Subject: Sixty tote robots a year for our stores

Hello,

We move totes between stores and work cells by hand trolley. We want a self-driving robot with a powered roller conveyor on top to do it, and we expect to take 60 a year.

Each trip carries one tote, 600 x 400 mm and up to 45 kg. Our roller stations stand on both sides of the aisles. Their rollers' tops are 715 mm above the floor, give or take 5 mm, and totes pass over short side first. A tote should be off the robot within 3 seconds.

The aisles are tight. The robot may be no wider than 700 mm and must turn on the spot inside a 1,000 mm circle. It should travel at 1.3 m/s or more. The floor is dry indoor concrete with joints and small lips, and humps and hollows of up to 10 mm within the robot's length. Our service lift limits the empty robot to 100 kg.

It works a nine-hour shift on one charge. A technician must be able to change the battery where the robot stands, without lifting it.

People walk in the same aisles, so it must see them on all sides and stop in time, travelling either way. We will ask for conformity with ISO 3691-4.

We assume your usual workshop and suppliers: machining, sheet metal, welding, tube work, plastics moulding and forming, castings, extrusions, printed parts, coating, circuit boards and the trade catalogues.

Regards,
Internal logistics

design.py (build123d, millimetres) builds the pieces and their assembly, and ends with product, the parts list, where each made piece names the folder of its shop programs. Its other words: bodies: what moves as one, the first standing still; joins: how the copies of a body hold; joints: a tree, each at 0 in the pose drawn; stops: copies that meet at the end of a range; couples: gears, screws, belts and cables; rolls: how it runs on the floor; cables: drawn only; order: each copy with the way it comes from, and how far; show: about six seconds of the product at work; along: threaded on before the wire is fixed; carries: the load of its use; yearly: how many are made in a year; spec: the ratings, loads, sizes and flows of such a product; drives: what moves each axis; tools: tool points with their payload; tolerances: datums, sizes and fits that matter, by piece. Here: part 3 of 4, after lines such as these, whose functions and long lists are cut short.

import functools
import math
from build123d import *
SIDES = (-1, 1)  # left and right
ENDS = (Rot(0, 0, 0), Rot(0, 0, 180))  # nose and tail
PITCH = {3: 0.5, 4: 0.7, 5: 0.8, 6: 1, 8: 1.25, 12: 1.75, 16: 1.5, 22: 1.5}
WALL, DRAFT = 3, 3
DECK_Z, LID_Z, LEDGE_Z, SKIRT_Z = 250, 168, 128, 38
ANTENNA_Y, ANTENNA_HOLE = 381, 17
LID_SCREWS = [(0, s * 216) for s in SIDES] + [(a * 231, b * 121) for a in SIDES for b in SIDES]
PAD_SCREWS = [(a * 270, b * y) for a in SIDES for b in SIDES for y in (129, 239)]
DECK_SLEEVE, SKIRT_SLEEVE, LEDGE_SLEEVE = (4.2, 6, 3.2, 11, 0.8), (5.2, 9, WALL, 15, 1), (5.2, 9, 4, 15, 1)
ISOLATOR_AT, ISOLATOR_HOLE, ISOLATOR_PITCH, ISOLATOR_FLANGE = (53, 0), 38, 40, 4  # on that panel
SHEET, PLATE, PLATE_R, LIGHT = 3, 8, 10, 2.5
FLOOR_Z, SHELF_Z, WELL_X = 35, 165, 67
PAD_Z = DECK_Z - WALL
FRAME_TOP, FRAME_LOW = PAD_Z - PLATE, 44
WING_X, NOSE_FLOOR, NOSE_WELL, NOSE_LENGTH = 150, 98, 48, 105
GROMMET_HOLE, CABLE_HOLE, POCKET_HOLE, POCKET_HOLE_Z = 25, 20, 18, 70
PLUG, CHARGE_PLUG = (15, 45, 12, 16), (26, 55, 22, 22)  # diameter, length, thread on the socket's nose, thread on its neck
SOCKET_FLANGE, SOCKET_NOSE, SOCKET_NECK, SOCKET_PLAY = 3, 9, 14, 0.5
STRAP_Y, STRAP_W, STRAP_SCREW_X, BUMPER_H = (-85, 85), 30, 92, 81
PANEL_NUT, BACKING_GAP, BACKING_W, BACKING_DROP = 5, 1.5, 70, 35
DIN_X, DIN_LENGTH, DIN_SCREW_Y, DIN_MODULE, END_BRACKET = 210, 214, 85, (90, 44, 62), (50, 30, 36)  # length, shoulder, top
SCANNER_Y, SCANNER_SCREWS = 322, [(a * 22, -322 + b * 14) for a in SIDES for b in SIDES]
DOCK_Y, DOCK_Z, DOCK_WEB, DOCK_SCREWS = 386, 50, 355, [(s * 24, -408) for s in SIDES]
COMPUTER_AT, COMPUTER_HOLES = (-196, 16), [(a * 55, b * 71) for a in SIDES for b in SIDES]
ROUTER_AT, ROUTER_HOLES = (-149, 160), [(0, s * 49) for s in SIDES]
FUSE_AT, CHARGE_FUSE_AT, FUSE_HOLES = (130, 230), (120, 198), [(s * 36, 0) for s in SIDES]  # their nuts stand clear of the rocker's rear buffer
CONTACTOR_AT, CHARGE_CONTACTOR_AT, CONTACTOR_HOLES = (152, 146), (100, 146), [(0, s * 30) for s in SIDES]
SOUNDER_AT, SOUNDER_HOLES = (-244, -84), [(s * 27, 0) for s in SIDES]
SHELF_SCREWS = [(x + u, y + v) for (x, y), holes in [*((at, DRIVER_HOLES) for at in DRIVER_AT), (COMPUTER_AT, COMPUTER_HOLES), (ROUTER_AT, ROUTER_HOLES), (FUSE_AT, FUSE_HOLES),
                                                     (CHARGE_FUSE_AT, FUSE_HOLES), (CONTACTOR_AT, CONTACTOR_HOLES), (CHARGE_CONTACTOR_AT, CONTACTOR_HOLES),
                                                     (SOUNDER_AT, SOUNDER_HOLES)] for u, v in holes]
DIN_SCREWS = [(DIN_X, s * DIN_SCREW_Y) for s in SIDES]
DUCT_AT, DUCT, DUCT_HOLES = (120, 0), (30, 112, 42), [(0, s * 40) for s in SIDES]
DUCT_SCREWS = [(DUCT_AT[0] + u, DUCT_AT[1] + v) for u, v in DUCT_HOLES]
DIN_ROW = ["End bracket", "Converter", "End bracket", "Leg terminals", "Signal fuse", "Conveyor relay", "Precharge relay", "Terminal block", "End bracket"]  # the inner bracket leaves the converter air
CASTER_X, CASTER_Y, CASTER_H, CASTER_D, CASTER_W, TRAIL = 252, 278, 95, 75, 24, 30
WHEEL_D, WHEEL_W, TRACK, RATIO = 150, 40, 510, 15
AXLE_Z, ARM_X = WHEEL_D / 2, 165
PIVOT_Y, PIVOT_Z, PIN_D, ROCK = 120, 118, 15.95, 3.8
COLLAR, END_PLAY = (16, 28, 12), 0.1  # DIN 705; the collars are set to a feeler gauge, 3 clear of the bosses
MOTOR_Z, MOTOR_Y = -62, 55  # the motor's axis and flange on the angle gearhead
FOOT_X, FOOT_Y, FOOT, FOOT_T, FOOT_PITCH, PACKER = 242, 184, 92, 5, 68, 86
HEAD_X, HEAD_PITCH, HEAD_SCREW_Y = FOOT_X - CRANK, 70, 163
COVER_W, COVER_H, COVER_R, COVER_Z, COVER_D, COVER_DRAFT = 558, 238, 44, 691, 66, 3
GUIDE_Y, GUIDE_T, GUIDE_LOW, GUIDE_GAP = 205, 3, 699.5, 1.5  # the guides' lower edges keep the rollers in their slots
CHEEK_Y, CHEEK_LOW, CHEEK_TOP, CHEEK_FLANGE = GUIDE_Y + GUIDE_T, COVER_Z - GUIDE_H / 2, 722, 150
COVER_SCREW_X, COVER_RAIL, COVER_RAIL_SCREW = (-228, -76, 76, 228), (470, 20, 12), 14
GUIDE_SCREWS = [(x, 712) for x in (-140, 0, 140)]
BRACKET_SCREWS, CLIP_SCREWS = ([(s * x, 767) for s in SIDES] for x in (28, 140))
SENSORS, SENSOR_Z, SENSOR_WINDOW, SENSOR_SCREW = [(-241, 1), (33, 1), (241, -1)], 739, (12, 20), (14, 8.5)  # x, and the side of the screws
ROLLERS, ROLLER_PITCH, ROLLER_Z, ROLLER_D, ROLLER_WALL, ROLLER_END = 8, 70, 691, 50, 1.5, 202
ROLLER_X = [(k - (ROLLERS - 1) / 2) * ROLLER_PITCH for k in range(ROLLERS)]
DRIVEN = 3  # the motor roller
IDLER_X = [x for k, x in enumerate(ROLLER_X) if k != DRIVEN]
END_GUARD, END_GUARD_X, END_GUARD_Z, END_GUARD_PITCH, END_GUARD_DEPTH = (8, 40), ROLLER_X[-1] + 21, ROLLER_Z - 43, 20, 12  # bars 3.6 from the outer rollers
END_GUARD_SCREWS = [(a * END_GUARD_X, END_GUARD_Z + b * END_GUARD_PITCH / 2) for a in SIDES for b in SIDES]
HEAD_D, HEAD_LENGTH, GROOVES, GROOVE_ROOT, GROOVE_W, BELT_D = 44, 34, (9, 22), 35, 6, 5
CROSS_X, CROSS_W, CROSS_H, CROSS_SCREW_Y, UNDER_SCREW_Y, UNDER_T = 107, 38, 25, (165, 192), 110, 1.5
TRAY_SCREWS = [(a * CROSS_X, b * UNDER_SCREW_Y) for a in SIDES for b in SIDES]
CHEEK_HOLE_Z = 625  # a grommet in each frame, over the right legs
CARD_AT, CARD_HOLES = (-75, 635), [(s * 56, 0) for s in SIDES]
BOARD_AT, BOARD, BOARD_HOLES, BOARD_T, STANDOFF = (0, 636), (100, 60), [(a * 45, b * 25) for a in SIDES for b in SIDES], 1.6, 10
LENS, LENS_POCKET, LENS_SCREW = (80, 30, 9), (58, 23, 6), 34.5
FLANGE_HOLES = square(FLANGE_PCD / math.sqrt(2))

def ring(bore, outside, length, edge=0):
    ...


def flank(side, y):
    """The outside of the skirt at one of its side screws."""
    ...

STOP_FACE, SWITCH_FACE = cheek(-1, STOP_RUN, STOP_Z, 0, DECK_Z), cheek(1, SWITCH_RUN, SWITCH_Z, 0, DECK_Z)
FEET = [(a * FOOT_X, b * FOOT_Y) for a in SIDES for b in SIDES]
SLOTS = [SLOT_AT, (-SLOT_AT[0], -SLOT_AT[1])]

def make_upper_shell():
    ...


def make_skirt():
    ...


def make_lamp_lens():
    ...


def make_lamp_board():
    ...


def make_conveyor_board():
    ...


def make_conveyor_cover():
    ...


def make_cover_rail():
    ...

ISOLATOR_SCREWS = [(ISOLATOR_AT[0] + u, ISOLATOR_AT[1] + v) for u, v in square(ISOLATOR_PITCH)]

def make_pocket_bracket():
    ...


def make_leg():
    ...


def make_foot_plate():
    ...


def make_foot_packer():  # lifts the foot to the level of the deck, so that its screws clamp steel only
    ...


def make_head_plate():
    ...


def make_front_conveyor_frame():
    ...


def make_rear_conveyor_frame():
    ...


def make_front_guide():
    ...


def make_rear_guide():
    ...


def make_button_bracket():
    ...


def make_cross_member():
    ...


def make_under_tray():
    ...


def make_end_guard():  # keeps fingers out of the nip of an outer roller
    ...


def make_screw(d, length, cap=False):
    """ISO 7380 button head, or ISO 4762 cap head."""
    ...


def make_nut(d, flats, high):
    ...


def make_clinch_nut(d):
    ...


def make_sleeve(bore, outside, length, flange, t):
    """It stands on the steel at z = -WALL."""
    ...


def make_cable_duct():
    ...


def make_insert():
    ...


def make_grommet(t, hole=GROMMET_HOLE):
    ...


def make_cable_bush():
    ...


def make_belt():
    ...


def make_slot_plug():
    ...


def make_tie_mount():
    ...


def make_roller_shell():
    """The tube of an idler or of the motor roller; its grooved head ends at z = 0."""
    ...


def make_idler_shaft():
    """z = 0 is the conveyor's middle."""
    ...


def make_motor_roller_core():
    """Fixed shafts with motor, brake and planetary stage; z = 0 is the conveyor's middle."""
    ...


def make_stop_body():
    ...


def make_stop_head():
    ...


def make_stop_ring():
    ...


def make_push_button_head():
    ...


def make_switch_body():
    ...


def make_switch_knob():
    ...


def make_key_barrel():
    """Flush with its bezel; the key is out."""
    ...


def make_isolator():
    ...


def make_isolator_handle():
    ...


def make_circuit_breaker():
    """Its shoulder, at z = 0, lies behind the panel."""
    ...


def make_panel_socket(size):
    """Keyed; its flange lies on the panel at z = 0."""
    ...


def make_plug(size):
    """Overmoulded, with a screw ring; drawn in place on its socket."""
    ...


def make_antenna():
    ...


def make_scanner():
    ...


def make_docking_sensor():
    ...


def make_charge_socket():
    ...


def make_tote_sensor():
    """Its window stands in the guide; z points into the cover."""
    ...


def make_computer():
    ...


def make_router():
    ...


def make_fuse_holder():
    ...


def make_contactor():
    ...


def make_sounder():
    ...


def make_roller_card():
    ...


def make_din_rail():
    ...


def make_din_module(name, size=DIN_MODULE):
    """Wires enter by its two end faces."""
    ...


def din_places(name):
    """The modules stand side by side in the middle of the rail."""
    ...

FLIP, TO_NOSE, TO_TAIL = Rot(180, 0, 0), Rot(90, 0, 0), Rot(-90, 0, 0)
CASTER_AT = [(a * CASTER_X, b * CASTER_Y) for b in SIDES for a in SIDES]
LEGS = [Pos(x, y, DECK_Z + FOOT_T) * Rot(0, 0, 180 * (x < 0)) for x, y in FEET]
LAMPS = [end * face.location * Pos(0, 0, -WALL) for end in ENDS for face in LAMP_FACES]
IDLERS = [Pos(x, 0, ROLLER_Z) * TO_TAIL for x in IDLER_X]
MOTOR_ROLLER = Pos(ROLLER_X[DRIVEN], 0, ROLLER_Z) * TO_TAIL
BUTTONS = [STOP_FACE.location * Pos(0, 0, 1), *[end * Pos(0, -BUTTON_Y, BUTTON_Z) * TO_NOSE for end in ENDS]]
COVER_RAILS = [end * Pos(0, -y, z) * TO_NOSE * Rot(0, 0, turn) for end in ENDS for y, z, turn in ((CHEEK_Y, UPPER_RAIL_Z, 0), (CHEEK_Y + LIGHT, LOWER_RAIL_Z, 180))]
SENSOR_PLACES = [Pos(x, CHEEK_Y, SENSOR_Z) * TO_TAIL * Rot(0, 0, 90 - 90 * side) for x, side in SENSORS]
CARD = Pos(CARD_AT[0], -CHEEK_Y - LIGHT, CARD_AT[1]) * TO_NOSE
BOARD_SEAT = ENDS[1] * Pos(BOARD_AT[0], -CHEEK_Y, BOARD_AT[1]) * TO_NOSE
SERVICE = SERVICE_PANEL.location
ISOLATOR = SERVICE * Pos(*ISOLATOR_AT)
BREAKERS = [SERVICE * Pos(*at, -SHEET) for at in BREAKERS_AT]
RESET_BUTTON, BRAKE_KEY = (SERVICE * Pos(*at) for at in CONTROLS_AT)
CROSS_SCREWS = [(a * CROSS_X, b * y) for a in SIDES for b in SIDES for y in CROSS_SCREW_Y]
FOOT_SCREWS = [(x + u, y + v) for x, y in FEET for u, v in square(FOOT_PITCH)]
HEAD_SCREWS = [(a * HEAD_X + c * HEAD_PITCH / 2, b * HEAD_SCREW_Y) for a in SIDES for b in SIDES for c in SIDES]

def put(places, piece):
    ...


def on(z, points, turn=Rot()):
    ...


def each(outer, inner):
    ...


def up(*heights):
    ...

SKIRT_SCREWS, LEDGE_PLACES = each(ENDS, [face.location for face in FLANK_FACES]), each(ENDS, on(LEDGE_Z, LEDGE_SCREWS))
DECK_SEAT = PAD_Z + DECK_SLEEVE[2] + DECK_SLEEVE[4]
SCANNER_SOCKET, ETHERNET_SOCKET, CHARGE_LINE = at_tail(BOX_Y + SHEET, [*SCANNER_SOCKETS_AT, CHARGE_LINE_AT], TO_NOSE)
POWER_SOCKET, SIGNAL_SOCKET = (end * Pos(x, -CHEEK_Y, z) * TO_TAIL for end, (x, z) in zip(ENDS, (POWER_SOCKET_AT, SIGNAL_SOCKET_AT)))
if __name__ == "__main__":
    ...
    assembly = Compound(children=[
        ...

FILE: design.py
        Pos(*COMPUTER_AT, SHELF_Z) * make_computer(),  # Computer-1
        Pos(*ROUTER_AT, SHELF_Z) * make_router(),  # Router-1
        Pos(*FUSE_AT, SHELF_Z) * make_fuse_holder(),  # Main fuse-1
        Pos(*CHARGE_FUSE_AT, SHELF_Z) * make_fuse_holder(),  # Charge fuse-1
        Pos(*CONTACTOR_AT, SHELF_Z) * make_contactor(),  # Contactor-1
        Pos(*CHARGE_CONTACTOR_AT, SHELF_Z) * make_contactor(),  # Charge contactor-1
        Pos(*SOUNDER_AT, SHELF_Z) * make_sounder(),  # Buzzer-1
        Pos(DIN_X, 0, SHELF_Z) * make_din_rail(),  # DIN rail-1
        Pos(*DUCT_AT, SHELF_Z) * make_cable_duct(),  # Cable duct-1
        *put(on(SHELF_Z + 3, SHELF_SCREWS), make_screw(4, 10)),  # Shelf screw, nylon patch
        *put(on(SHELF_Z + 1, DIN_SCREWS) + on(SHELF_Z + 1.5, DUCT_SCREWS), make_screw(4, 8)),  # Rail screw, nylon patch
        *put(din_places("End bracket"), make_din_module("End bracket", END_BRACKET)),  # End bracket
        *put(din_places("Converter"), make_din_module("Converter")),  # Converter
        *put(din_places("Leg terminals"), make_din_module("Leg terminals")),  # Leg terminals
        *put(din_places("Signal fuse"), make_din_module("Signal fuse")),  # Signal fuse
        *put(din_places("Conveyor relay"), make_din_module("Conveyor relay")),  # Conveyor relay
        *put(din_places("Precharge relay"), make_din_module("Precharge relay")),  # Precharge relay
        *put(din_places("Terminal block"), make_din_module("Terminal block")),  # Terminal block
        SCANNER_SOCKET * make_panel_socket(PLUG),  # Scanner socket-1
        SCANNER_SOCKET * make_plug(PLUG),  # Scanner plug-1
        ETHERNET_SOCKET * make_panel_socket(PLUG),  # Ethernet socket-1
        ETHERNET_SOCKET * make_plug(PLUG),  # Ethernet plug-1
        CHARGE_LINE * make_panel_socket(CHARGE_PLUG),  # Charge line socket-1
        CHARGE_LINE * make_plug(CHARGE_PLUG),  # Charge line plug-1
        POWER_SOCKET * make_panel_socket(PLUG),  # Leg power socket-1
        POWER_SOCKET * make_plug(PLUG),  # Leg power plug-1
        SIGNAL_SOCKET * make_panel_socket(PLUG),  # Leg signal socket-1
        SIGNAL_SOCKET * make_plug(PLUG),  # Leg signal plug-1
        *put([place * Pos(0, 0, -t) * FLIP for place, t in ((SCANNER_SOCKET, SHEET), (ETHERNET_SOCKET, SHEET), (POWER_SOCKET, LIGHT), (SIGNAL_SOCKET, LIGHT))],
             make_nut(16, 20, PANEL_NUT)),  # Socket nut
        ISOLATOR * make_isolator(),  # Isolator-1
        ISOLATOR * make_isolator_handle(),  # Isolator handle-1
        *put(each([SERVICE], on(ISOLATOR_FLANGE, ISOLATOR_SCREWS)), make_screw(4, 10)),  # Isolator screw, nylon patch
        *put(BREAKERS, make_circuit_breaker()),  # Circuit breaker
        *put(each(BREAKERS, up(SHEET)), make_nut(12, 18, 6)),  # Breaker nut
        RESET_BUTTON * make_stop_body(),  # Reset button body-1
        RESET_BUTTON * make_push_button_head(),  # Reset button head-1
        BRAKE_KEY * make_switch_body(),  # Brake key switch body-1
        BRAKE_KEY * make_key_barrel(),  # Brake key switch barrel-1
        *put(each(ENDS, [Pos(0, -SCANNER_Y, NOSE_FLOOR)]), make_scanner()),  # Safety scanner
        *put(ENDS, make_pocket_bracket()),  # Pocket bracket
        *put(each(ENDS, [Pos(0, SHEET / 2 - DOCK_WEB, POCKET_HOLE_Z) * TO_NOSE]), make_grommet(SHEET, POCKET_HOLE)),  # Pocket grommet
        *put(each(ENDS, on(NOSE_FLOOR - 2 * SHEET, SCANNER_SCREWS, FLIP)), make_screw(5, 12)),  # Bracket screw, thread lock
        Pos(0, -DOCK_Y, DOCK_Z) * make_docking_sensor(),  # Docking sensor-1
        ENDS[1] * Pos(0, -DOCK_Y, DOCK_Z) * make_charge_socket(),  # Charge socket-1
        *put(each(ENDS, on(DOCK_Z + 4, DOCK_SCREWS)), make_screw(3, 8)),  # Pocket screw, nylon patch
        *put(ENDS, make_skirt()),  # Skirt
        *put(SKIRT_SCREWS, make_sleeve(*SKIRT_SLEEVE)),  # Skirt sleeve
        *put(each(SKIRT_SCREWS, up(SKIRT_SLEEVE[4])), make_screw(5, 10)),  # Skirt screw, nylon patch
        *put(LAMPS, make_lamp_lens()),  # Lamp lens
        *put(each(LAMPS, up(-LENS[2] - BOARD_T)), make_lamp_board()),  # Lamp board
        *put(each(LAMPS, on(-LENS[2] - BOARD_T, [(s * LENS_SCREW, 0) for s in SIDES], FLIP)), make_screw(3, 8)),  # Board screw, nylon patch
        Pos() * make_upper_shell(),  # Upper shell-1
        *put(on(DECK_Z, LID_SCREWS), make_sleeve(*DECK_SLEEVE)),  # Deck sleeve
        *put(on(DECK_Z, PAD_SCREWS), make_sleeve(*DECK_SLEEVE)),  # Corner sleeve
        *put(on(DECK_SEAT, LID_SCREWS), make_screw(4, 10)),  # Deck screw, nylon patch
        *put(on(DECK_SEAT, PAD_SCREWS), make_screw(4, 10, True)),  # Corner screw, nylon patch
        Pos(*SLOTS[0], DECK_Z) * make_slot_plug(),  # Front slot plug-1
        Pos(*SLOTS[1], DECK_Z) * make_slot_plug(),  # Rear slot plug-1
        *put(each(ENDS, [Pos(0, -ANTENNA_Y, DECK_Z)]), make_antenna()),  # Antenna
        *put(each(ENDS, [Pos(0, -ANTENNA_Y, PAD_Z) * FLIP]), make_nut(16, 22, 5)),  # Antenna nut
        STOP_FACE.location * make_stop_ring(),  # Stop ring-1
        *put(BUTTONS, make_stop_body()),  # Stop button body
        *put(BUTTONS, make_stop_head()),  # Stop button head
        SWITCH_FACE.location * make_switch_body(),  # Main switch body-1
        SWITCH_FACE.location * make_switch_knob(),  # Main switch knob-1
        *put([place * Pos(0, 0, -t) * FLIP for place, t in zip([*BUTTONS, SWITCH_FACE.location, RESET_BUTTON, BRAKE_KEY, CHARGE_LINE], (WALL + 1, LIGHT, LIGHT, WALL, SHEET, SHEET, SHEET))],
             make_nut(22, 27, PANEL_NUT)),  # Panel nut
        *put(on(PAD_Z, FEET), make_foot_packer()),  # Foot packer
        *put(on(DECK_Z, FEET), make_foot_plate()),  # Foot plate
        *put(LEGS, make_leg()),  # Leg
        *put([Pos(a * HEAD_X, b * FOOT_Y, CHEEK_LOW - PLATE) * Rot(0, 0, 180 * (b > 0)) for a in SIDES for b in SIDES], make_head_plate()),  # Head plate
        *put(on(DECK_Z + FOOT_T, FOOT_SCREWS), ring(6.4, 12, 1.6)),  # Foot washer
        *put(on(DECK_Z + FOOT_T + 1.6, FOOT_SCREWS), make_screw(6, 16)),  # Foot screw, thread lock
        *put(on(CHEEK_LOW + LIGHT, HEAD_SCREWS), make_screw(8, 12)),  # Head screw, thread lock
        *put(on(FRAME_TOP, [(s * FOOT_X, FOOT_Y) for s in SIDES], FLIP) + on(CHEEK_LOW + LIGHT, [(s * HEAD_X, FOOT_Y) for s in SIDES]), make_cable_bush()),  # Cable bush
        Pos() * make_front_conveyor_frame(),  # Front conveyor frame-1
        ENDS[1] * make_rear_conveyor_frame(),  # Rear conveyor frame-1
        *put(on(CHEEK_LOW + 2 * LIGHT, CROSS_SCREWS), make_clinch_nut(6)),  # Cross nut
        *put(on(CHEEK_LOW + 2 * LIGHT, TRAY_SCREWS), make_clinch_nut(4)),  # Tray nut
        *put(each(ENDS, [Pos(x, -CHEEK_Y - LIGHT, z) * TO_NOSE for x, z in GUIDE_SCREWS + BRACKET_SCREWS]), make_clinch_nut(4)),  # Guide nut
        *put(each([CARD], on(-LIGHT, CARD_HOLES, FLIP)), make_clinch_nut(4)),  # Card nut
        *put([Pos(HEAD_X, s * CHEEK_Y, CHEEK_HOLE_Z) * turn for s, turn in zip(SIDES, (TO_NOSE, TO_TAIL))], make_grommet(LIGHT)),  # Conveyor grommet
        *put(on(CHEEK_LOW + LIGHT, [(s * CROSS_X, 0) for s in SIDES]), make_cross_member()),  # Cross member
        *put(on(CHEEK_LOW, CROSS_SCREWS, FLIP), make_screw(6, 10)),  # Cross screw, thread lock
        Pos(0, 0, CHEEK_LOW + LIGHT) * make_under_tray(),  # Under tray-1
        *put(on(CHEEK_LOW + LIGHT - UNDER_T, TRAY_SCREWS, FLIP), make_screw(4, 8)),  # Tray screw, thread lock
        *put([Pos(s * END_GUARD_X, 0, END_GUARD_Z) for s in SIDES], make_end_guard()),  # End guard
        *put(each(ENDS, [Pos(x, -CHEEK_Y - LIGHT, z) * TO_NOSE for x, z in END_GUARD_SCREWS]), make_screw(4, 12)),  # End screw, thread lock
        *put(each(IDLERS, up(ROLLER_END)), make_roller_shell()),  # Idler roller shell
        *put(IDLERS, make_idler_shaft()),  # Idler roller shaft
        MOTOR_ROLLER * Pos(0, 0, ROLLER_END) * make_roller_shell(),  # Motor roller shell-1
        MOTOR_ROLLER * make_motor_roller_core(),  # Motor roller core-1
        MOTOR_ROLLER * FLIP * Pos(0, 0, CHEEK_Y + LIGHT) * make_nut(12, 18, 6),  # Motor roller nut, thread lock-1
        *put([Pos(x + ROLLER_PITCH / 2, ROLLER_END - GROOVES[k % 2], ROLLER_Z) * TO_TAIL for k, x in enumerate(ROLLER_X[:-1])], make_belt()),  # Round belt
        Pos() * make_front_guide(),  # Front guide-1
        ENDS[1] * make_rear_guide(),  # Rear guide-1
        *put(each(ENDS, [Pos(x, -GUIDE_Y, z) * TO_TAIL for x, z in GUIDE_SCREWS + BRACKET_SCREWS]), make_screw(4, 8)),  # Guide screw, thread lock
        *put([Pos(x, GUIDE_Y, z) * TO_NOSE for x, z in CLIP_SCREWS], make_screw(4, 12)),  # Mount screw, nylon patch
        *put(ENDS, make_button_bracket()),  # Button bracket
        *put([Pos(x, CHEEK_Y, z) * TO_TAIL for x, z in CLIP_SCREWS], make_tie_mount()),  # Tie mount
        *put(SENSOR_PLACES, make_tote_sensor()),  # Tote sensor
        *put(each(SENSOR_PLACES, on(-GUIDE_T, [(SENSOR_SCREW[0], s * SENSOR_SCREW[1]) for s in SIDES], FLIP)), make_screw(3, 8)),  # Sensor screw, nylon patch
        CARD * make_roller_card(),  # Roller drive card-1
        *put(each([CARD], on(3, CARD_HOLES)), make_screw(4, 8)),  # Card screw, nylon patch

        *put(each([BOARD_SEAT], on(0, BOARD_HOLES)), ring(3, 4.2, STANDOFF)),  # Standoff
        BOARD_SEAT * Pos(0, 0, STANDOFF) * make_conveyor_board(),  # Conveyor board-1
        *put(each([BOARD_SEAT], on(STANDOFF + BOARD_T, BOARD_HOLES)), make_screw(3, 8)),  # Board screw, nylon patch
        *put(each(ENDS, [Pos(0, -GUIDE_Y, COVER_Z) * TO_NOSE]), make_conveyor_cover()),  # Conveyor cover
        *put(COVER_RAILS, make_cover_rail()),  # Cover rail
        *put(each(COVER_RAILS, on(0, [(x, 0) for x in COVER_SCREW_X], FLIP)), make_insert()),  # Threaded insert
        *put([rail * Pos(x, 0, -t) * FLIP for rail, t in zip(COVER_RAILS, 2 * (GUIDE_T, LIGHT)) for x in COVER_SCREW_X], make_screw(4, 8)),  # Cover screw, nylon patch
    ])


# ---------------------------------------------------------------- product
PATCHED = ("Shelf", "Rail", "Pocket", "Card", "Deck", "Corner", "Skirt", "Cover", "Board", "Sensor", "Mount", "Door", "Ledge", "Isolator")


def title(name):
    """Every screw is locked: by thread lock, or by a dry patch where a drop of that could crack plastic or where it comes out for service."""
    if name.endswith(" screw") and name.split()[0] in PATCHED:
        return name + ", nylon patch"
    return name + ", thread lock" if name.endswith((" screw", "roller nut")) else name


def n(name, first=1, last=None):
    """Names of the copies first to last."""
    return [f"{title(name)}-{k}" for k in range(first, (last or first) + 1)]


def nth(name, k, count):
    """The k-th set of so many copies."""
    return n(name, (k - 1) * count + 1, k * count)


def made(material, finish, *names):
    return {name: {"folder": name.lower().replace(" ", "_"), "material": material, "finish": finish} for name in names}


def bought(what, finish, material, grams, **more):
    return {"bought": what, "finish": finish, "material": material, "grams": grams, **more}


def thread(male, d, start, end, places=((0, 0),), pitch=None):
    return [{"male": male, "d": d, "pitch": pitch or PITCH[d], "from": [x, y, start], "to": [x, y, end]} for x, y in places]


def connector(name, what, size, grams):
    """A panel socket and its plug."""
    _, _, nose, neck = size
    screwed = lambda male: thread(male, nose, SOCKET_FLANGE + 1, SOCKET_FLANGE + SOCKET_NOSE, pitch=1)
    return {f"{name} socket": bought(f"keyed panel socket, {what}", "nickel", "brass", grams, threads=screwed(True) + thread(True, neck, 0, -SOCKET_NECK)),
            f"{name} plug": bought(f"keyed overmoulded plug {size[0]} mm with screw ring, {what}", "black plastic", "PBT-GF30", grams, threads=screwed(False))}


def step(copies, way=None, travel=30, **more):
    return {"put": copies, **({"from": list(way), "travel": travel} if way else {}), **more}


def group(name, *steps):
    return {"group": name, "steps": list(steps)}


def normal(place, way=1):
    return tuple(round(way * v, 6) for v in Plane(place).z_dir)


GREY, BLACK, ZINC, ALUMINIUM, STEEL = "#62737f paint", "#17191c paint", "zinc steel", "aluminium 6061-T6", "mild steel S235"
GEARHEAD = "right-angle planetary gearbox, 60 mm frame, 15:1, 44 N m, lip seal"
MOTOR = "brushless servo motor 24 V 200 W 3000 rpm 0.64 N m, 60 mm flange, with spring-applied brake 0.6 N m and 1024-line safety encoder with two outputs"
CASTER = "swivel plate castor 75 x 24, grey polyurethane tread, double ball race, 70 kg"
WHEEL = "drive wheel 150 x 40, polyurethane on an aluminium centre, 20 H7 keyed bore"
MOTOR_ROLLER_NAME = "motor roller 50 x 404, 24 V 40 W, 2 N m at the tube: round-belt head, brushless motor, planetary gearbox 20:1, Hall encoder, holding brake"
IDLER = "conveyor idler roller 50 x 404, zinc-plated steel: round-belt head, sealed ball bearings, spring-loaded 11 mm hexagon shaft"
ISOLATOR_NAME = "rotary battery isolator switch 48 V 100 A, flange mounting, handle lockable in the off position"
RESET = "momentary push button 22 mm, 24 V 6 A, spring return, blue"
RELEASE = "key switch 22 mm, flush, 24 V 6 A, two positions with detents, one NO and one NC contact, key captive while turned"
STOP = "emergency stop button 22 mm, 40 mm mushroom head, two NC contacts, latching"
SWITCH = "rotary selector switch 22 mm, 24 V 10 A, three positions with detents"
pieces = {
    **made("ABS", GREY, "Upper shell", "Skirt", "Conveyor cover"),
    **made("ABS", "grey plastic", "Cover rail"),
    **made("PC", "#dcefe2 plastic", "Lamp lens"),
    **made("FR4", "green", "Lamp board", "Conveyor board"),
    **made(STEEL, BLACK, "Chassis tray", "Front bulkhead", "Rear bulkhead", "Side frame", "Foot pad", "Caster pad", "Nose tray", "Tail tray", "Wheel guard", "Battery stop",
           "Pivot tube", "Foot plate", "Leg", "Head plate", "Button bracket", "Battery door", "Stop backing", "Service panel",
           "Pivot boss", "Wheel shield", "Caster gusset"),
    **made(STEEL, GREY, "Front conveyor frame", "Rear conveyor frame", "Cross member"),
    **made(STEEL, ZINC, "Battery strap", "Foot packer", "Pocket bracket", "Pin keeper"),
    **made("aluminium 5052-H32", GREY, "Front guide", "Rear guide", "Under tray"),
    **made(ALUMINIUM, "aluminium", "Bearing housing", "End guard"),
    **made("steel C45", "blackened steel", "Axle", "Pivot pin"),
    **made("steel S355MC", BLACK, "Left rocker", "Right rocker"),
    **made("free-cutting steel 11SMnPb30", "blackened steel", "Inner spacer", "Outer spacer"),
    **{title(name): {"bought": "ISO7380 " + size, "finish": ZINC} for size, names in {
        "M3x8": ("Pocket screw", "Board screw", "Sensor screw"), "M4x8": ("Rail screw", "Tray screw", "Guide screw", "Card screw", "Cover screw"),
        "M4x10": ("Shelf screw", "Deck screw", "Isolator screw"), "M4x12": ("Mount screw", "End screw"), "M5x10": ("Keeper screw", "Skirt screw", "Guard screw"),
        "M5x12": ("Bracket screw", "Strap screw", "Ledge screw"), "M6x10": ("Caster screw", "Cross screw"), "M6x12": ("Door screw",), "M6x16": ("Foot screw",), "M8x12": ("Head screw",),
        "M8x16": ("Wheel screw",)}.items() for name in names},
    **{name + " nut": {"bought": "CLINCH " + size} for size, names in {
        "M4": ("Shelf", "Deck", "Tray", "Guide", "Card", "Isolator"), "M5": ("Strap", "Guard", "Keeper", "Ledge", "Flank"), "M6": ("Door", "Buffer", "Bumper", "Cross")}.items() for name in names},
    title("Collar screw"): {"bought": "ISO4026 M6x8"}, "Bumper lock nut": {"bought": "ISO4035 M6"}, "Breaker nut": {"bought": "ISO4035 M12x1"},
    title("Housing screw"): {"bought": "ISO4762 M5x25"}, title("Motor screw"): {"bought": "ISO4762 M4x16"},
    title("Corner screw"): {"bought": "ISO4762 M4x10", "finish": "blackened steel"}, title("Motor roller nut"): {"bought": "ISO4035 M12"},
    "Foot washer": {"bought": "ISO7089 M6"}, "Standoff": {"bought": "STANDOFF M3x10"}, "Pilot pin": {"bought": "STANDOFF M4x10"}, "Threaded insert": {"bought": "INSERT M4x6"},
    "Axle bearing outer": {"bought": "BEARING 6004"}, "Axle bearing inner": {"bought": "BEARING 6004"},
    "Wheel washer": bought("large washer 8.4 x 30 x 2.5", ZINC, "steel", 13),
    "Housing circlip": bought("circlip DIN 472 42 x 1.75", "blackened steel", "spring steel", 6, flexible=True),
    "Wheel key": bought("parallel key DIN 6885 A 6 x 6 x 20", "steel", "steel", 5),
    "Pivot bush": bought("flanged sintered bronze bush ISO 2795 16 x 22 x 20", "bronze", "sintered bronze", 30),
    "Pivot collar": bought("shaft collar DIN 705 A 16", ZINC, "steel", 37, threads=[
        {"male": False, "d": 6, "pitch": PITCH[6], "from": [COLLAR[1] / 2, 0, COLLAR[2] / 2], "to": [COLLAR[0] / 2, 0, COLLAR[2] / 2]}]),
    "Rubber buffer": bought("rubber buffer 15 x 20 with M4 stud", "black rubber", "rubber", 7, threads=thread(True, 4, 0, -8)),
    "Door buffer": bought("rubber buffer 25 x 40 with M6 stud", "black rubber", "rubber", 32, threads=thread(True, 6, 0, -12)),
    "Chassis grommet": bought("open grommet for a 25 mm hole in 3 mm sheet", "black rubber", "rubber", 2),
    "Conveyor grommet": bought("open grommet for a 25 mm hole in 2.5 mm sheet", "black rubber", "rubber", 2),
    **{name: bought("open grommet for an 18 mm hole in 3 mm sheet", "black rubber", "rubber", 1.5) for name in ("Pocket grommet", "Lamp grommet")},
    "Cable bush": bought("flanged nylon cable bush for a 20 mm hole", "black plastic", "PA6", 1),
    "Skirt sleeve": bought("flanged compression limiter 5.2 x 9 x 3, flange 15 x 1", ZINC, "steel", 2.2),
    "Ledge sleeve": bought("flanged compression limiter 5.2 x 9 x 4, flange 15 x 1", ZINC, "steel", 2.5),
    "Deck sleeve": bought("flanged compression limiter 4.2 x 6 x 3.2, flange 11 x 0.8", ZINC, "steel", 0.9),
    "Corner sleeve": bought("flanged compression limiter 4.2 x 6 x 3.2, flange 11 x 0.8, black", "blackened steel", "steel", 0.9),
    "Deck bumper": bought("rubber-tipped spindle M6 x 80", ZINC, "steel", 22, threads=thread(True, 6, 0, BUMPER_H - 12)),
    "Cable duct": bought("slotted wiring duct 30 x 42, cut to 112", "grey plastic", "PVC", 25),
    "Round belt": bought("endless polyurethane round belt 5 x 245, stretched 8%", "#7d8688 plastic", "TPU", 6, flexible=True),
    "Front slot plug": bought("snap-in blanking plug 42 x 12", "white plastic", "PA6", 1.5, flexible=True),
    "Rear slot plug": bought("snap-in blanking plug 42 x 12, black", "black plastic", "PA6", 1.5, flexible=True),
    "Tie mount": bought("screw-on cable tie mount M4", "black plastic", "PA6", 2, threads=thread(False, 4, 0, 10)),
    "Caster plate": bought(CASTER, ZINC, "steel", 130), "Caster fork": bought(CASTER, ZINC, "steel", 190), "Caster wheel": bought(CASTER, "#505556 rubber", "TPU", 110),
    "Wheel centre": bought(WHEEL, "aluminium", "aluminium", 500), "Wheel tyre": bought(WHEEL, "#3c3f41 rubber", "TPU", 250),
    "Gearhead case": bought(GEARHEAD, "black paint", "aluminium", 1250, threads=thread(False, 5, 0, -12, FLANGE_HOLES) + [
        {"male": False, "d": 4, "pitch": PITCH[4], "from": [x, -MOTOR_Y, MOTOR_Z + z], "to": [x, 12 - MOTOR_Y, MOTOR_Z + z]} for x, z in FLANGE_HOLES]),
    "Gearhead output": bought(GEARHEAD, "steel", "steel", 290), "Gearhead input": bought(GEARHEAD, "steel", "steel", 140),
    "Motor stator": bought(MOTOR, "black paint", "aluminium", 650), "Motor rotor": bought(MOTOR, "steel", "steel", 330),
    "Motor brake": bought(MOTOR, "dark grey paint", "steel", 400), "Motor encoder": bought(MOTOR, "black plastic", "PBT-GF30", 70),
    "Motor roller shell": bought(MOTOR_ROLLER_NAME, ZINC, "steel", 850),
    "Motor roller core": bought(MOTOR_ROLLER_NAME, "steel", "steel", 1150, threads=thread(True, 12, -CHEEK_Y, -CHEEK_Y - 14)),
    "Idler roller shell": bought(IDLER, ZINC, "steel", 780), "Idler roller shaft": bought(IDLER, "steel", "steel", 360),
    "Stop button body": bought(STOP, "#2a2614 plastic", "PA6", 35, threads=thread(True, 22, 0, -16)), "Stop button head": bought(STOP, "#e0301e plastic", "PA6", 15),
    "Stop ring": bought("yellow legend ring 62 mm for a 22 mm stop button", "#e6cf1c plastic", "PVC", 3),
    "Main switch body": bought(SWITCH, "black plastic", "PA6", 28, threads=thread(True, 22, 0, -16)), "Main switch knob": bought(SWITCH, "black plastic", "PA6", 7),
    "Reset button body": bought(RESET, "black plastic", "PA6", 28, threads=thread(True, 22, 0, -16)), "Reset button head": bought(RESET, "blue plastic", "PA6", 4),
    "Brake key switch body": bought(RELEASE, "black plastic", "PA6", 35, threads=thread(True, 22, 0, -16)), "Brake key switch barrel": bought(RELEASE, "nickel", "brass", 12),
    "Panel nut": bought("lock nut M22 x 1.5", "black plastic", "PA6", 2, threads=thread(False, 22, 0, 5)),
    "Antenna": bought("Wi-Fi puck antenna 71 mm with M16 stud", "#202226 plastic", "ASA", 110, threads=thread(True, 16, 0, -16)),
    "Antenna nut": bought("lock nut M16 x 1.5", ZINC, "steel", 7, threads=thread(False, 16, 0, 5)),
    "Safety scanner": bought("safety laser scanner 24 V 6 W, 270 degrees, 5 m, switched fields, two OSSD outputs, range data to 30 m by Ethernet", "black plastic", "aluminium", 600,
                             threads=thread(False, 5, 0, 9, [(x, y + SCANNER_Y) for x, y in SCANNER_SCREWS])),
    "Docking sensor": bought("infrared docking sensor 12 V 1 W", "black plastic", "PC", 90),
    "Charge socket": bought("shrouded charge socket 30 V 30 A, two poles and four pilot contacts that break first", "black plastic", "PBT-GF30", 90),
    "Tote sensor": bought("flat diffuse photoelectric sensor 24 V 0.5 W, PNP, red light", "#f2847c plastic", "PBT-GF30", 15,
                          threads=thread(False, 3, 0, 10, [(SENSOR_SCREW[0], s * SENSOR_SCREW[1]) for s in SIDES])),
    "Battery": bought("lithium iron phosphate battery 25.6 V 45 Ah, 128 x 390 x 128, with BMS protection, thermistor, grip and latching 80 A plug; it reports its charge by CAN, and has a contact that allows charging", "#27496d plastic", "ABS", 11800),
    "Wheel driver": bought("servo driver 24 V 30 A peak with STO, separate logic supply, CANopen, and a brake output with release input", "#d8731c paint", "aluminium", 350),
    "Computer": bought("fanless industrial computer 12 V 25 W with four Ethernet ports, two CAN ports, RS-485 and inertial sensor", "dark grey paint", "aluminium", 1400),
    "Router": bought("industrial Wi-Fi router 12 V 5 W", "grey paint", "aluminium", 280),
    "Main fuse": bought("MIDI fuse 50 A 58 V in a covered holder", "black plastic", "PA6-GF30", 70),
    "Charge fuse": bought("MIDI fuse 30 A 58 V in a covered holder", "black plastic", "PA6-GF30", 70),
    "Signal fuse": bought("fuse terminal with a 5 x 20 fuse 1 A, clips on a DIN rail", "black plastic", "PA6", 20),
    "Contactor": bought("DC contactor 24 V coil with suppressor, 80 A, mirror contact", "black plastic", "PBT-GF30", 250),
    "Charge contactor": bought("DC contactor 24 V coil with suppressor, 80 A, mirror contact", "black plastic", "PBT-GF30", 250),
    "Conveyor relay": bought("force-guided relay, 24 V coil with suppressor, two NO contacts 30 V 10 A and a mirror contact, in a socket that clips on a DIN rail", "red plastic", "PA6", 90),
    "Leg terminals": bought("strip of ten terminals 1.5 mm2, 17 A, clips on a DIN rail", "grey plastic", "PA6", 60),
    **connector("Leg power", "two poles 30 V 16 A for 1.5 mm2", PLUG, 20), **connector("Leg signal", "M12, eight poles 30 V 2 A", PLUG, 20),
    **connector("Scanner", "M12, seventeen poles 30 V 1.5 A", PLUG, 20), **connector("Ethernet", "M12 D-coded, shielded", PLUG, 20),
    **connector("Charge line", "two poles 30 V 30 A for 6 mm2 and four pilot contacts", CHARGE_PLUG, 60),
    "Socket nut": bought("lock nut M16 x 1.5, 20 across flats", "nickel", "brass", 6, threads=thread(False, 16, 0, PANEL_NUT)),
    "Buzzer": bought("buzzer 24 V 85 dB", "black plastic", "ABS", 25),
    "DIN rail": bought("top-hat rail IEC 60715 35 x 7.5 x 214", ZINC, "steel", 72),
    "End bracket": bought("end bracket 8 mm, clips on a DIN rail and locks by its own screw", "grey plastic", "PA6", 10),
    "Isolator": bought(ISOLATOR_NAME, "yellow plastic", "PA6-GF30", 130), "Isolator handle": bought(ISOLATOR_NAME, "red plastic", "PA6-GF30", 20),
    "Terminal block": bought("distribution terminal block 80 A: plus, minus and two logic poles, clips on a DIN rail", "grey plastic", "PA6", 160),
    "Circuit breaker": bought("push-to-reset circuit breaker 48 V DC 10 A, M12 neck", "black plastic", "PBT-GF30", 25, threads=thread(True, 12, 0, 12, pitch=1)),
    "Precharge relay": bought("precharge relay 24 V 6 A with a 10 ohm resistor, clips on a DIN rail", "white plastic", "PA6", 80),
    "Converter": bought("DC/DC converter 24 V to 12 V 60 W, clips on a DIN rail", "#3d4a5c plastic", "PC", 220),
    "Safety controller": bought("flat safety controller for mobile machines, PL d, 24 V 6 W, 200 x 140 x 48 on screw feet: safe inputs, two encoder inputs for its speed monitor, "
                                "safe outputs with current limits of 1 to 4 A, Ethernet", "yellow paint", "aluminium", 1100),
    "Roller drive card": bought("motorised roller drive card 24 V 5 A with brake output and isolated 24 V 5 mA inputs on a common plus", "#2f6db0 plastic", "PC", 150),
}

X, Y, Z = (1, 0, 0), (0, 1, 0), (0, 0, 1)
LEFT, NOSE, BELOW = (-1, 0, 0), (0, -1, 0), (0, 0, -1)
HANDS = (("left", 1, -1), ("right", 2, 1))  # name, number of its copies, side
CASTERS = ("front left", "front right", "rear left", "rear right")
bodies, joints, joins, couples, stops, drives, order = {"chassis": []}, [], [], [], [], [], []


def hinge(name, base, at, axis, copies, **more):
    bodies[name] = copies
    joints.append({"name": name, "type": "hinge", "on": base, "moves": name, "at": list(at), "axis": list(axis), **more})


def join(kind, copies, *others):
    joins.extend([a, b, kind] for a in copies for b in others)


def clinched(name, sheet, nuts, way):
    """A sheet with its nuts pressed in, as a group."""
    join("press", nuts, sheet)
    return group(name, step([sheet]), step(nuts, way, 10))


def caster_steps(k):
    return [step(n("Caster plate", k) + n("Caster fork", k) + n("Caster wheel", k), BELOW, 110),
            *(step(nth("Caster screw", 2 * k - 1 + (s > 0), 2), path=[[0, 0, -15], [s * 10, 0, 0], [0, 0, -90]]) for s in SIDES)]


def socket_steps(name, place, nut):
    return [step(n(f"{name} socket"), normal(place), 20), step(nut, normal(place, -1), 15)]


def slide_button(name, place, head, body):
    bodies[name] = head
    joints.append({"name": name, "type": "slide", "on": "chassis", "moves": name, "at": list(place.position), "axis": list(normal(place, -1)), "range": [0, 4], "holds_by": head + body})
    stops.extend({"joint": name, "at": at, "between": head + body} for at in (0, 4))


# The chassis is MIG welded in a jig and coated as one.
join("weld", n("Front bulkhead") + n("Rear bulkhead") + n("Side frame", 1, 2) + n("Battery stop"), "Chassis tray-1")
join("weld", n("Side frame", 1, 2), "Front bulkhead-1", "Rear bulkhead-1")
for k, (x, y) in enumerate(FEET, 1):
    join("weld", n("Foot pad", k), f"Side frame-{1 + (x > 0)}", "Rear bulkhead-1" if y > 0 else "Front bulkhead-1")
    join("weld", n("Leg", k), f"Foot plate-{k}", f"Head plate-{k}")
join("weld", n("Nose tray") + n("Stop backing") + n("Caster pad", 1, 2), "Front bulkhead-1")
join("weld", n("Service panel"), "Rear bulkhead-1")
for k in (1, 2):
    join("weld", n("Caster pad", k) + nth("Wheel shield", k, 2) + n("Pivot boss", 2 * k), f"Side frame-{k}")
    join("weld", nth("Wheel shield", k, 2) + n("Pivot boss", 2 * k - 1), "Chassis tray-1")
    join("weld", n("Caster gusset", k), f"Caster pad-{k}", "Front bulkhead-1", f"Wheel shield-{2 * k - 1}")
FRONT_GROMMETS, REAR_GROMMETS, SHELF_GROMMETS = n("Chassis grommet", 1, 6), n("Chassis grommet", 7, 9) + n("Lamp grommet", 1, 2), n("Chassis grommet", 10, 13)
for grommets, wall in ((FRONT_GROMMETS, "Front bulkhead-1"), (REAR_GROMMETS, "Rear bulkhead-1"), (SHELF_GROMMETS, "Chassis tray-1")):
    join("snap", grommets, wall)
join("press", n("Cable bush", 1), "Foot pad-2")
join("press", n("Cable bush", 2), "Foot pad-4")
join("press", n("Cable bush", 3, 4), "Rear conveyor frame-1")
TRAY_NUTS = n("Shelf nut", 1, len(SHELF_SCREWS + DIN_SCREWS + DUCT_SCREWS)) + n("Strap nut", 1, 4)
join("press", TRAY_NUTS, "Chassis tray-1")
join("press", n("Deck nut", 2) + n("Door nut", 1, 4) + n("Pilot pin", 1, 2), "Rear bulkhead-1")
order += [step(n("Chassis tray")), step(TRAY_NUTS, BELOW, 10), step(n("Battery stop"), Z, 140), step(n("Pivot boss", 1), LEFT, 10), step(n("Pivot boss", 3), X, 10),
          clinched("front bulkhead", "Front bulkhead-1", n("Deck nut", 1), BELOW), step(["@front bulkhead"], NOSE, 60),
          group("rear bulkhead", step(n("Rear bulkhead")), step(n("Deck nut", 2), BELOW, 10), step(n("Door nut", 1, 4) + n("Pilot pin", 1, 2), NOSE, 15)), step(["@rear bulkhead"], Y, 60)]
for hand, k, s in HANDS:
    nuts = nth("Guard nut", k, 4) + nth("Keeper nut", k, 2)
    join("press", nuts, f"Side frame-{k}")
    order += [group(f"{hand} frame", step(n("Side frame", k)), step(nuts, (-s, 0, 0), 10), step(n("Pivot boss", 2 * k), (-s, 0, 0), 10)), step([f"@{hand} frame"], (s, 0, 0)),
              group(f"{hand} caster mount", step(n("Caster pad", k)), step(n("Caster gusset", k), Z)), step([f"@{hand} caster mount"], path=[[0, 0, -45], [-s * 10, 0, -60]]),
              step(nth("Wheel shield", k, 2), BELOW, 130)]
order += [clinched("nose tray", "Nose tray-1", nth("Ledge nut", 1, 2), BELOW), step(["@nose tray"], NOSE),
          clinched("service panel", "Service panel-1", n("Isolator nut", 1, 4), normal(SERVICE, -1)), step(["@service panel"], Y),
          step(n("Foot pad", 1, 4), Z), step(n("Stop backing"), NOSE),
          step(FRONT_GROMMETS, NOSE, 10), step(REAR_GROMMETS, Y, 10), step(SHELF_GROMMETS, Z, 10), step(n("Cable bush", 1, 2), path=[[0, 0, -25], [0, -130, 0], [0, 0, 60]]),
          *socket_steps("Ethernet", ETHERNET_SOCKET, n("Socket nut", 2)), *socket_steps("Scanner", SCANNER_SOCKET, n("Socket nut", 1)),
          *socket_steps("Charge line", CHARGE_LINE, n("Panel nut", 7)), *caster_steps(1), *caster_steps(2)]

for hand, k, s in HANDS:
    out, inward, rocker = (s, 0, 0), (-s, 0, 0), f"{hand.title()} rocker-1"
    outers, inners, spacers, bushes, buffers = (nth(name, k, 2) for name in ("Axle bearing outer", "Axle bearing inner", "Inner spacer", "Pivot bush", "Rubber buffer"))
    one = lambda *names: [f"{title(name)}-{k}" for name in names]
    hinge(f"{hand} rocker", "chassis", (s * ARM_X, PIVOT_Y, PIVOT_Z), X,
          [rocker, *outers, *bushes, *buffers, *nth("Housing screw", k, 4), *nth("Motor screw", k, 4), *nth("Caster screw", k + 2, 4), *n("Caster plate", k + 2),
           *one("Pivot tube", "Bearing housing", "Outer spacer", "Housing circlip", "Gearhead case", "Motor stator", "Motor brake", "Motor encoder")],
          range=[-ROCK, ROCK], holds_by="load")  # the floor sets it, through wheel and caster: 13 mm up or down against the line of the casters
    hinge(f"{hand} wheel", f"{hand} rocker", (s * TRACK / 2, 0, AXLE_Z), X,
          inners + spacers + one("Axle", "Wheel key", "Wheel centre", "Wheel tyre", "Wheel washer", "Wheel screw", "Gearhead output"))
    hinge(f"{hand} rotor", f"{hand} rocker", (s * (ARM_X + MOTOR_Z), -MOTOR_Y, AXLE_Z), Y, one("Motor rotor", "Gearhead input"))
    couples.append({"follows": f"{hand} rotor", "drive": f"{hand} wheel", "ratio": s * RATIO, "between": one("Gearhead input", "Gearhead output"), "unit": True})
    drives.append({"joint": f"{hand} wheel", "by": one("Motor stator", "Motor rotor"), "rated": 8.5, "peak": 18, "speed": 1150, "brake": True})
    stops += [{"joint": f"{hand} rocker", "at": way * ROCK, "between": [buffer, "Chassis tray-1"]} for way, buffer in zip(SIDES, buffers)]
    join("weld", [rocker], *one("Pivot tube"))
    join("press", bushes, *one("Pivot tube"))
    join("press", inners, *one("Axle"))
    join("press", one("Wheel key"), *one("Axle"))  # tapped into a P9 keyway, and drawn size on size
    join("snap", one("Housing circlip"), *one("Bearing housing"))
    order += [group(f"{hand} axle", step(one("Axle")), step([outers[0], inners[0]], out, 70), step(spacers[:1], out, 60), step(one("Outer spacer"), out, 60),
                    step([outers[1], inners[1]], out, 50)),
              group(f"{hand} hub", step(one("Bearing housing")), step([f"@{hand} axle"], inward, 120), step(one("Housing circlip"), inward, 55), step(spacers[1:], out, 40),
                    step(one("Wheel key"), (0, 0, -s), 10)),
              group(f"{hand} gear motor", step(one("Gearhead case", "Gearhead output", "Gearhead input")),
                    step(one("Motor stator", "Motor rotor", "Motor brake", "Motor encoder"), NOSE, 40), step(nth("Motor screw", k, 4), NOSE, 130)),
              group(f"{hand} drive unit", step([rocker]), step(one("Pivot tube"), inward, 130), step(bushes[:1], inward), step(bushes[1:], out), step(buffers, Z, 15),
                    *caster_steps(k + 2), step([f"@{hand} hub"], out), step([f"@{hand} gear motor"], inward, 40), step(nth("Housing screw", k, 4), out, 30)),
              step([f"@{hand} drive unit"], BELOW, 140), step(nth("Pivot collar", k, 2), BELOW, 120), step(one("Pivot pin"), out, 240),
              step(one("Pin keeper"), path=[[0, 5, 0], [s * 20, 0, 0]]), step(nth("Keeper screw", k, 2), out, 20),
              step(one("Wheel centre", "Wheel tyre"), out, 70), step(one("Wheel washer"), out, 20), step(one("Wheel screw"), out, 30),
              clinched(f"{hand} guard", f"Wheel guard-{k}", nth("Flank nut", k, 4), normal(flank(s, 0).location, -1)), step([f"@{hand} guard"], out),
              step(nth("Guard screw", k, 4), out, 20), step(nth("Collar screw", k, 2), BELOW, 15)]

for k, (name, (x, y)) in enumerate(zip(CASTERS, CASTER_AT), 1):
    hinge(f"{name} swivel", f"{HANDS[k - 3][0]} rocker" if y > 0 else "chassis", (x, y, CASTER_H - 10), Z, n("Caster fork", k))
    hinge(f"{name} caster wheel", f"{name} swivel", (x, y - TRAIL, CASTER_D / 2), X, n("Caster wheel", k))

# Control gear and service panel
DIN_MODULES = [f"{name}-1" for name in DIN_ROW if name != "End bracket"] + n("End bracket", 1, 3)
join("snap", DIN_MODULES, "DIN rail-1")
hinge("isolator", "chassis", ISOLATOR.position, normal(SERVICE), n("Isolator handle"), range=[0, 90], holds_by=n("Isolator handle") + n("Isolator"))
KEY_SWITCH = n("Brake key switch barrel") + n("Brake key switch body")
hinge("brake key", "chassis", BRAKE_KEY.position, normal(SERVICE), KEY_SWITCH[:1], range=[0, 90], holds_by=KEY_SWITCH)
slide_button("reset button", RESET_BUTTON, n("Reset button head"), n("Reset button body"))  # a spring holds it out
order += [step(n("Wheel driver", 1, 2) + [name + "-1" for name in ("Computer", "Router", "Main fuse", "Charge fuse", "Contactor", "Charge contactor", "Buzzer", "DIN rail", "Cable duct")], Z, 90),
          step(n("Shelf screw", 1, len(SHELF_SCREWS)) + n("Rail screw", 1, 4), Z, 15),
          *(step([module], Z, 90) for module in DIN_MODULES),  # each hooks on one edge of the rail and swings down
          step(n("Circuit breaker", 1, 2), normal(SERVICE, -1), 20), step(n("Breaker nut", 1, 2), normal(SERVICE), 20),
          step(n("Isolator") + n("Isolator handle"), normal(SERVICE), 45), step(n("Isolator screw", 1, 4), normal(SERVICE), 15),
          step(n("Reset button body") + n("Reset button head"), normal(SERVICE), 45), step(n("Panel nut", 5), normal(SERVICE, -1), 40),
          step(KEY_SWITCH, normal(SERVICE), 45), step(n("Panel nut", 6), normal(SERVICE, -1), 40)]

# Straps, safety controller and scanners
for k, way, unit in ((1, NOSE, "Docking sensor-1"), (2, Y, "Charge socket-1")):
    join("press", n("Bumper nut", k), f"Battery strap-{k}")
    join("snap", n("Pocket grommet", k), f"Pocket bracket-{k}")
    order += [group(f"strap {k}", step(n("Battery strap", k)), step(n("Bumper nut", k), Z, 10), step(n("Bumper lock nut", k), Z, 10), step(n("Deck bumper", k), Z, 15)),
              step([f"@strap {k}"], Z, 90),
              group(f"pocket {k}", step(n("Pocket bracket", k)), step(n("Pocket grommet", k), way, 10), step([unit], Z, 50), step(nth("Pocket screw", k, 2), Z, 15))]


def tray_steps(k):
    return [step(n("Safety scanner", k), Z), step([f"@pocket {k}"], BELOW), step(nth("Bracket screw", k, 4), BELOW, 15),
            step(nth("Ledge sleeve", k, 2), Z, 10), step(nth("Ledge screw", k, 2), Z, 15)]


def skirt_steps(k, way):
    """It slides on along the robot, and has four screws in its flanks."""
    pairs = zip(nth("Skirt sleeve", k, 4), nth("Skirt screw", k, 4))
    return [step([f"@skirt {k}"], way, 430), *(step([copy], normal(place), 15) for pair, place in zip(pairs, SKIRT_SCREWS[4 * k - 4:]) for copy in pair)]


order += [step(n("Safety controller"), Z, 90), step(n("Strap screw", 1, 4), Z, 15), *tray_steps(1)]

# Shells
for k in (1, 2):
    lamps = (2 * k - 1, 2 * k)
    join("glue", nth("Lamp lens", k, 2), f"Skirt-{k}")
    order += [*(group(f"lamp {i}", step(n("Lamp lens", i)), step(n("Lamp board", i), normal(LAMPS[i - 1], -1), 10), step(nth("Board screw", i, 2), normal(LAMPS[i - 1], -1), 12)) for i in lamps),
              group(f"skirt {k}", step(n("Skirt", k)), *(step([f"@lamp {i}"], normal(LAMPS[i - 1], -1), 15) for i in lamps))]
order += skirt_steps(1, NOSE)


def button_steps(k):
    return [step(n("Stop button body", k) + n("Stop button head", k), normal(BUTTONS[k - 1]), 45), step(n("Panel nut", k), normal(BUTTONS[k - 1], -1), 40)]


for k, (name, place) in enumerate(zip(("nose stop", "front stop", "rear stop"), BUTTONS), 1):
    slide_button(name, place, n("Stop button head", k), n("Stop button body", k))  # a spring holds it out, a latch in, and a twist lets it go
hinge("main switch", "chassis", SWITCH_FACE.origin, SWITCH_FACE.z_dir, n("Main switch knob"), range=[-45, 45], holds_by=["Main switch knob-1", "Main switch body-1"])
join("snap", ["Front slot plug-1", "Rear slot plug-1"], "Upper shell-1")
order += [group("upper shell", step(n("Upper shell")), step(n("Antenna", 1, 2), Z), step(n("Antenna nut", 1, 2), BELOW, 20), step(["Front slot plug-1", "Rear slot plug-1"], Z, 10),
                step(n("Stop ring"), normal(BUTTONS[0]), 10), *button_steps(1), step(["Main switch body-1", "Main switch knob-1"], normal(SWITCH_FACE.location), 45),
                step(n("Panel nut", 4), normal(SWITCH_FACE.location, -1), 40)),
          step(["@upper shell"], Z, 100), step(n("Deck sleeve", 1, 6) + n("Corner sleeve", 1, 8), Z, 10), step(n("Deck screw", 1, 6) + n("Corner screw", 1, 8), Z, 15),
          step(n("Foot packer", 1, 4), Z, 10)]
# The two leads of the conveyor belong to the base and stand out of its rear feet; each is fed up its leg, plug first, as the leg is set down.
for k in range(1, 5):
    order += [group(f"leg {k}", step(n("Foot plate", k)), step(n("Leg", k), Z), step(n("Head plate", k), Z)), step([f"@leg {k}"], Z)]
order += [step(n("Foot washer", 1, 16), Z, 10), step(n("Foot screw", 1, 16), Z, 20)]

# Conveyor: each roller is belted to its neighbour on the motor roller's side.
hinge("conveyor", "chassis", (ROLLER_X[DRIVEN], 0, ROLLER_Z), Y, n("Motor roller shell"))
drives.append({"joint": "conveyor", "by": ["Motor roller core-1", "Motor roller shell-1"], "rated": 2, "peak": 4, "speed": 700, "brake": True})
ROW = [(f"idler {i}", f"Idler roller shell-{i}") for i in range(1, ROLLERS)]
ROW.insert(DRIVEN, ("conveyor", "Motor roller shell-1"))
for i, x in enumerate(IDLER_X, 1):
    hinge(f"idler {i}", "chassis", (x, 0, ROLLER_Z), Y, n("Idler roller shell", i))
for k in sorted(set(range(ROLLERS)) - {DRIVEN}, key=lambda k: abs(k - DRIVEN)):
    source = k + (1 if k < DRIVEN else -1)
    couples.append({"follows": ROW[k][0], "drive": ROW[source][0], "between": [ROW[k][1], ROW[source][1]], "belt": f"Round belt-{min(k, source) + 1}"})
join("press", n("Standoff", 1, 4), "Rear conveyor frame-1")
join("press", n("Card nut", 1, 2), "Front conveyor frame-1")
for k, end, out, inward, lead in ((1, "Front", NOSE, Y, ("Leg power", POWER_SOCKET)), (2, "Rear", Y, NOSE, ("Leg signal", SIGNAL_SOCKET))):
    screws = nth("Guide screw", k, 5)
    join("snap", n("Conveyor grommet", k), f"{end} conveyor frame-1")
    nuts = nth("Guide nut", k, 5)
    join("press", nuts[:3], f"{end} conveyor frame-1")
    join("press", nuts[3:], f"Button bracket-{k}")
    pressed = [step(n("Card nut", 1, 2), inward, 10)] if k == 1 else [step(n("Standoff", 1, 4), inward, 15), step(n("Cable bush", 3, 4), Z, 25)]
    gear = [step(n("Roller drive card"), out), step(n("Card screw", 1, 2), out, 15)] if k == 1 else [step(n("Conveyor board"), out), step(n("Board screw", 9, 12), out, 15)]
    sensors = [] if k == 1 else [step(n("Tote sensor", 1, 3) + n("Tie mount", 1, 2), out, 15), step(n("Sensor screw", 1, 6) + n("Mount screw", 1, 2), inward, 15)]
    order += [clinched(f"cross member {k}", f"Cross member-{k}", nth("Cross nut", k, 4) + nth("Tray nut", k, 2), Z),
              group(f"stop bracket {k}", step(n("Button bracket", k)), step(nuts[3:], out, 10), *button_steps(k + 1)),
              group(f"{end} end", step(n(f"{end} conveyor frame")), step(nuts[:3], out, 10), *pressed, step(n("Conveyor grommet", k), out, 10),
                    *socket_steps(*lead, n("Socket nut", k + 2)), *gear),
              group(f"{end} guide", step(n(f"{end} guide")), *sensors, step([f"@stop bracket {k}"], out), step(screws[3:], inward, 15))]
order += [group("conveyor", step(["@Front end"]), step(["@cross member 1"], Z), step(["@cross member 2"], Z), step(n("Cross screw", 1, 2) + n("Cross screw", 5, 6), BELOW, 15),
                step(["@Rear end"], Y, 70), step(n("Cross screw", 3, 4) + n("Cross screw", 7, 8), BELOW, 15),
                step(n("End guard", 1, 2), Z, 100), step(n("End screw", 1, 4), NOSE, 15), step(n("End screw", 5, 8), Y, 15),
                step(["Motor roller core-1", "Motor roller shell-1"], Z, 60), step(n("Motor roller nut"), NOSE, 20),
                *(step(n("Idler roller shell", i) + n("Idler roller shaft", i), Z, 60) for i in range(1, ROLLERS)),
                *(step(n("Round belt", i), in_place="wound") for i in range(1, ROLLERS)),  # endless: each is looped over two rollers as they are dropped in
                step(["@Front guide"], Z, 40), step(n("Guide screw", 1, 3), Y, 15), step(["@Rear guide"], Z, 40), step(n("Guide screw", 6, 8), NOSE, 15)),
          step(["@conveyor"], Z), step(n("Head screw", 1, 8), Z, 20),
          step(n("Leg power plug"), path=[[0, 70, 0], [0, 0, -80]]), step(n("Leg signal plug"), path=[[0, -70, 0], [-30, 0, 0], [0, 0, -80]])]  # by hand from below, before the tray goes on
for k, out, inward in ((1, NOSE, Y), (2, Y, NOSE)):
    join("glue", nth("Cover rail", k, 2), f"Conveyor cover-{k}")
    for i in (2 * k - 1, 2 * k):
        join("press", nth("Threaded insert", i, 4), f"Cover rail-{i}")  # knurled, and melted in with a hot tip
        order.append(group(f"rail {i}", step(n("Cover rail", i)), step(nth("Threaded insert", i, 4), inward, 10)))
    order += [group(f"cover {k}", step(n("Conveyor cover", k)), step([f"@rail {2 * k - 1}"], inward), step([f"@rail {2 * k}"], inward)),
              step([f"@cover {k}"], out, 100), step(nth("Cover screw", 2 * k - 1, 4), path=[[0, 15 * inward[1], 0], [0, 0, 40]]),
              step(nth("Cover screw", 2 * k, 4), path=[[0, 100 * inward[1], 0], [0, 0, -40], [600, 0, 0]])]
order += [step(n("Under tray"), path=[[0, 0, -100], [600, 0, 0]]), step(n("Tray screw", 1, 4), BELOW, 15)]

# The battery goes in last, and is changed the same way with the robot on its wheels: four screws free the rear skirt, whose lamps unplug;
# three plugs and four screws free the door with scanner and charge socket; the battery's own plug lies just inside.
join("press", n("Buffer nut", 1, 2), "Battery door-1")
join("weld", n("Tail tray"), "Battery door-1")
order += [step(n("Battery"), Y, 620), clinched("tail tray", "Tail tray-1", nth("Ledge nut", 2, 2), BELOW),
          group("door", step(n("Battery door")), step(n("Buffer nut", 1, 2), Y, 10), step(["@tail tray"], Y), step(n("Door buffer", 1, 2), NOSE, 15), *tray_steps(2)),
          step(["@door"], Y, 230), step(n("Door screw", 1, 4), Y, 15), step(n("Scanner plug") + n("Ethernet plug") + n("Charge line plug"), Y, 20), *skirt_steps(2, Y)]
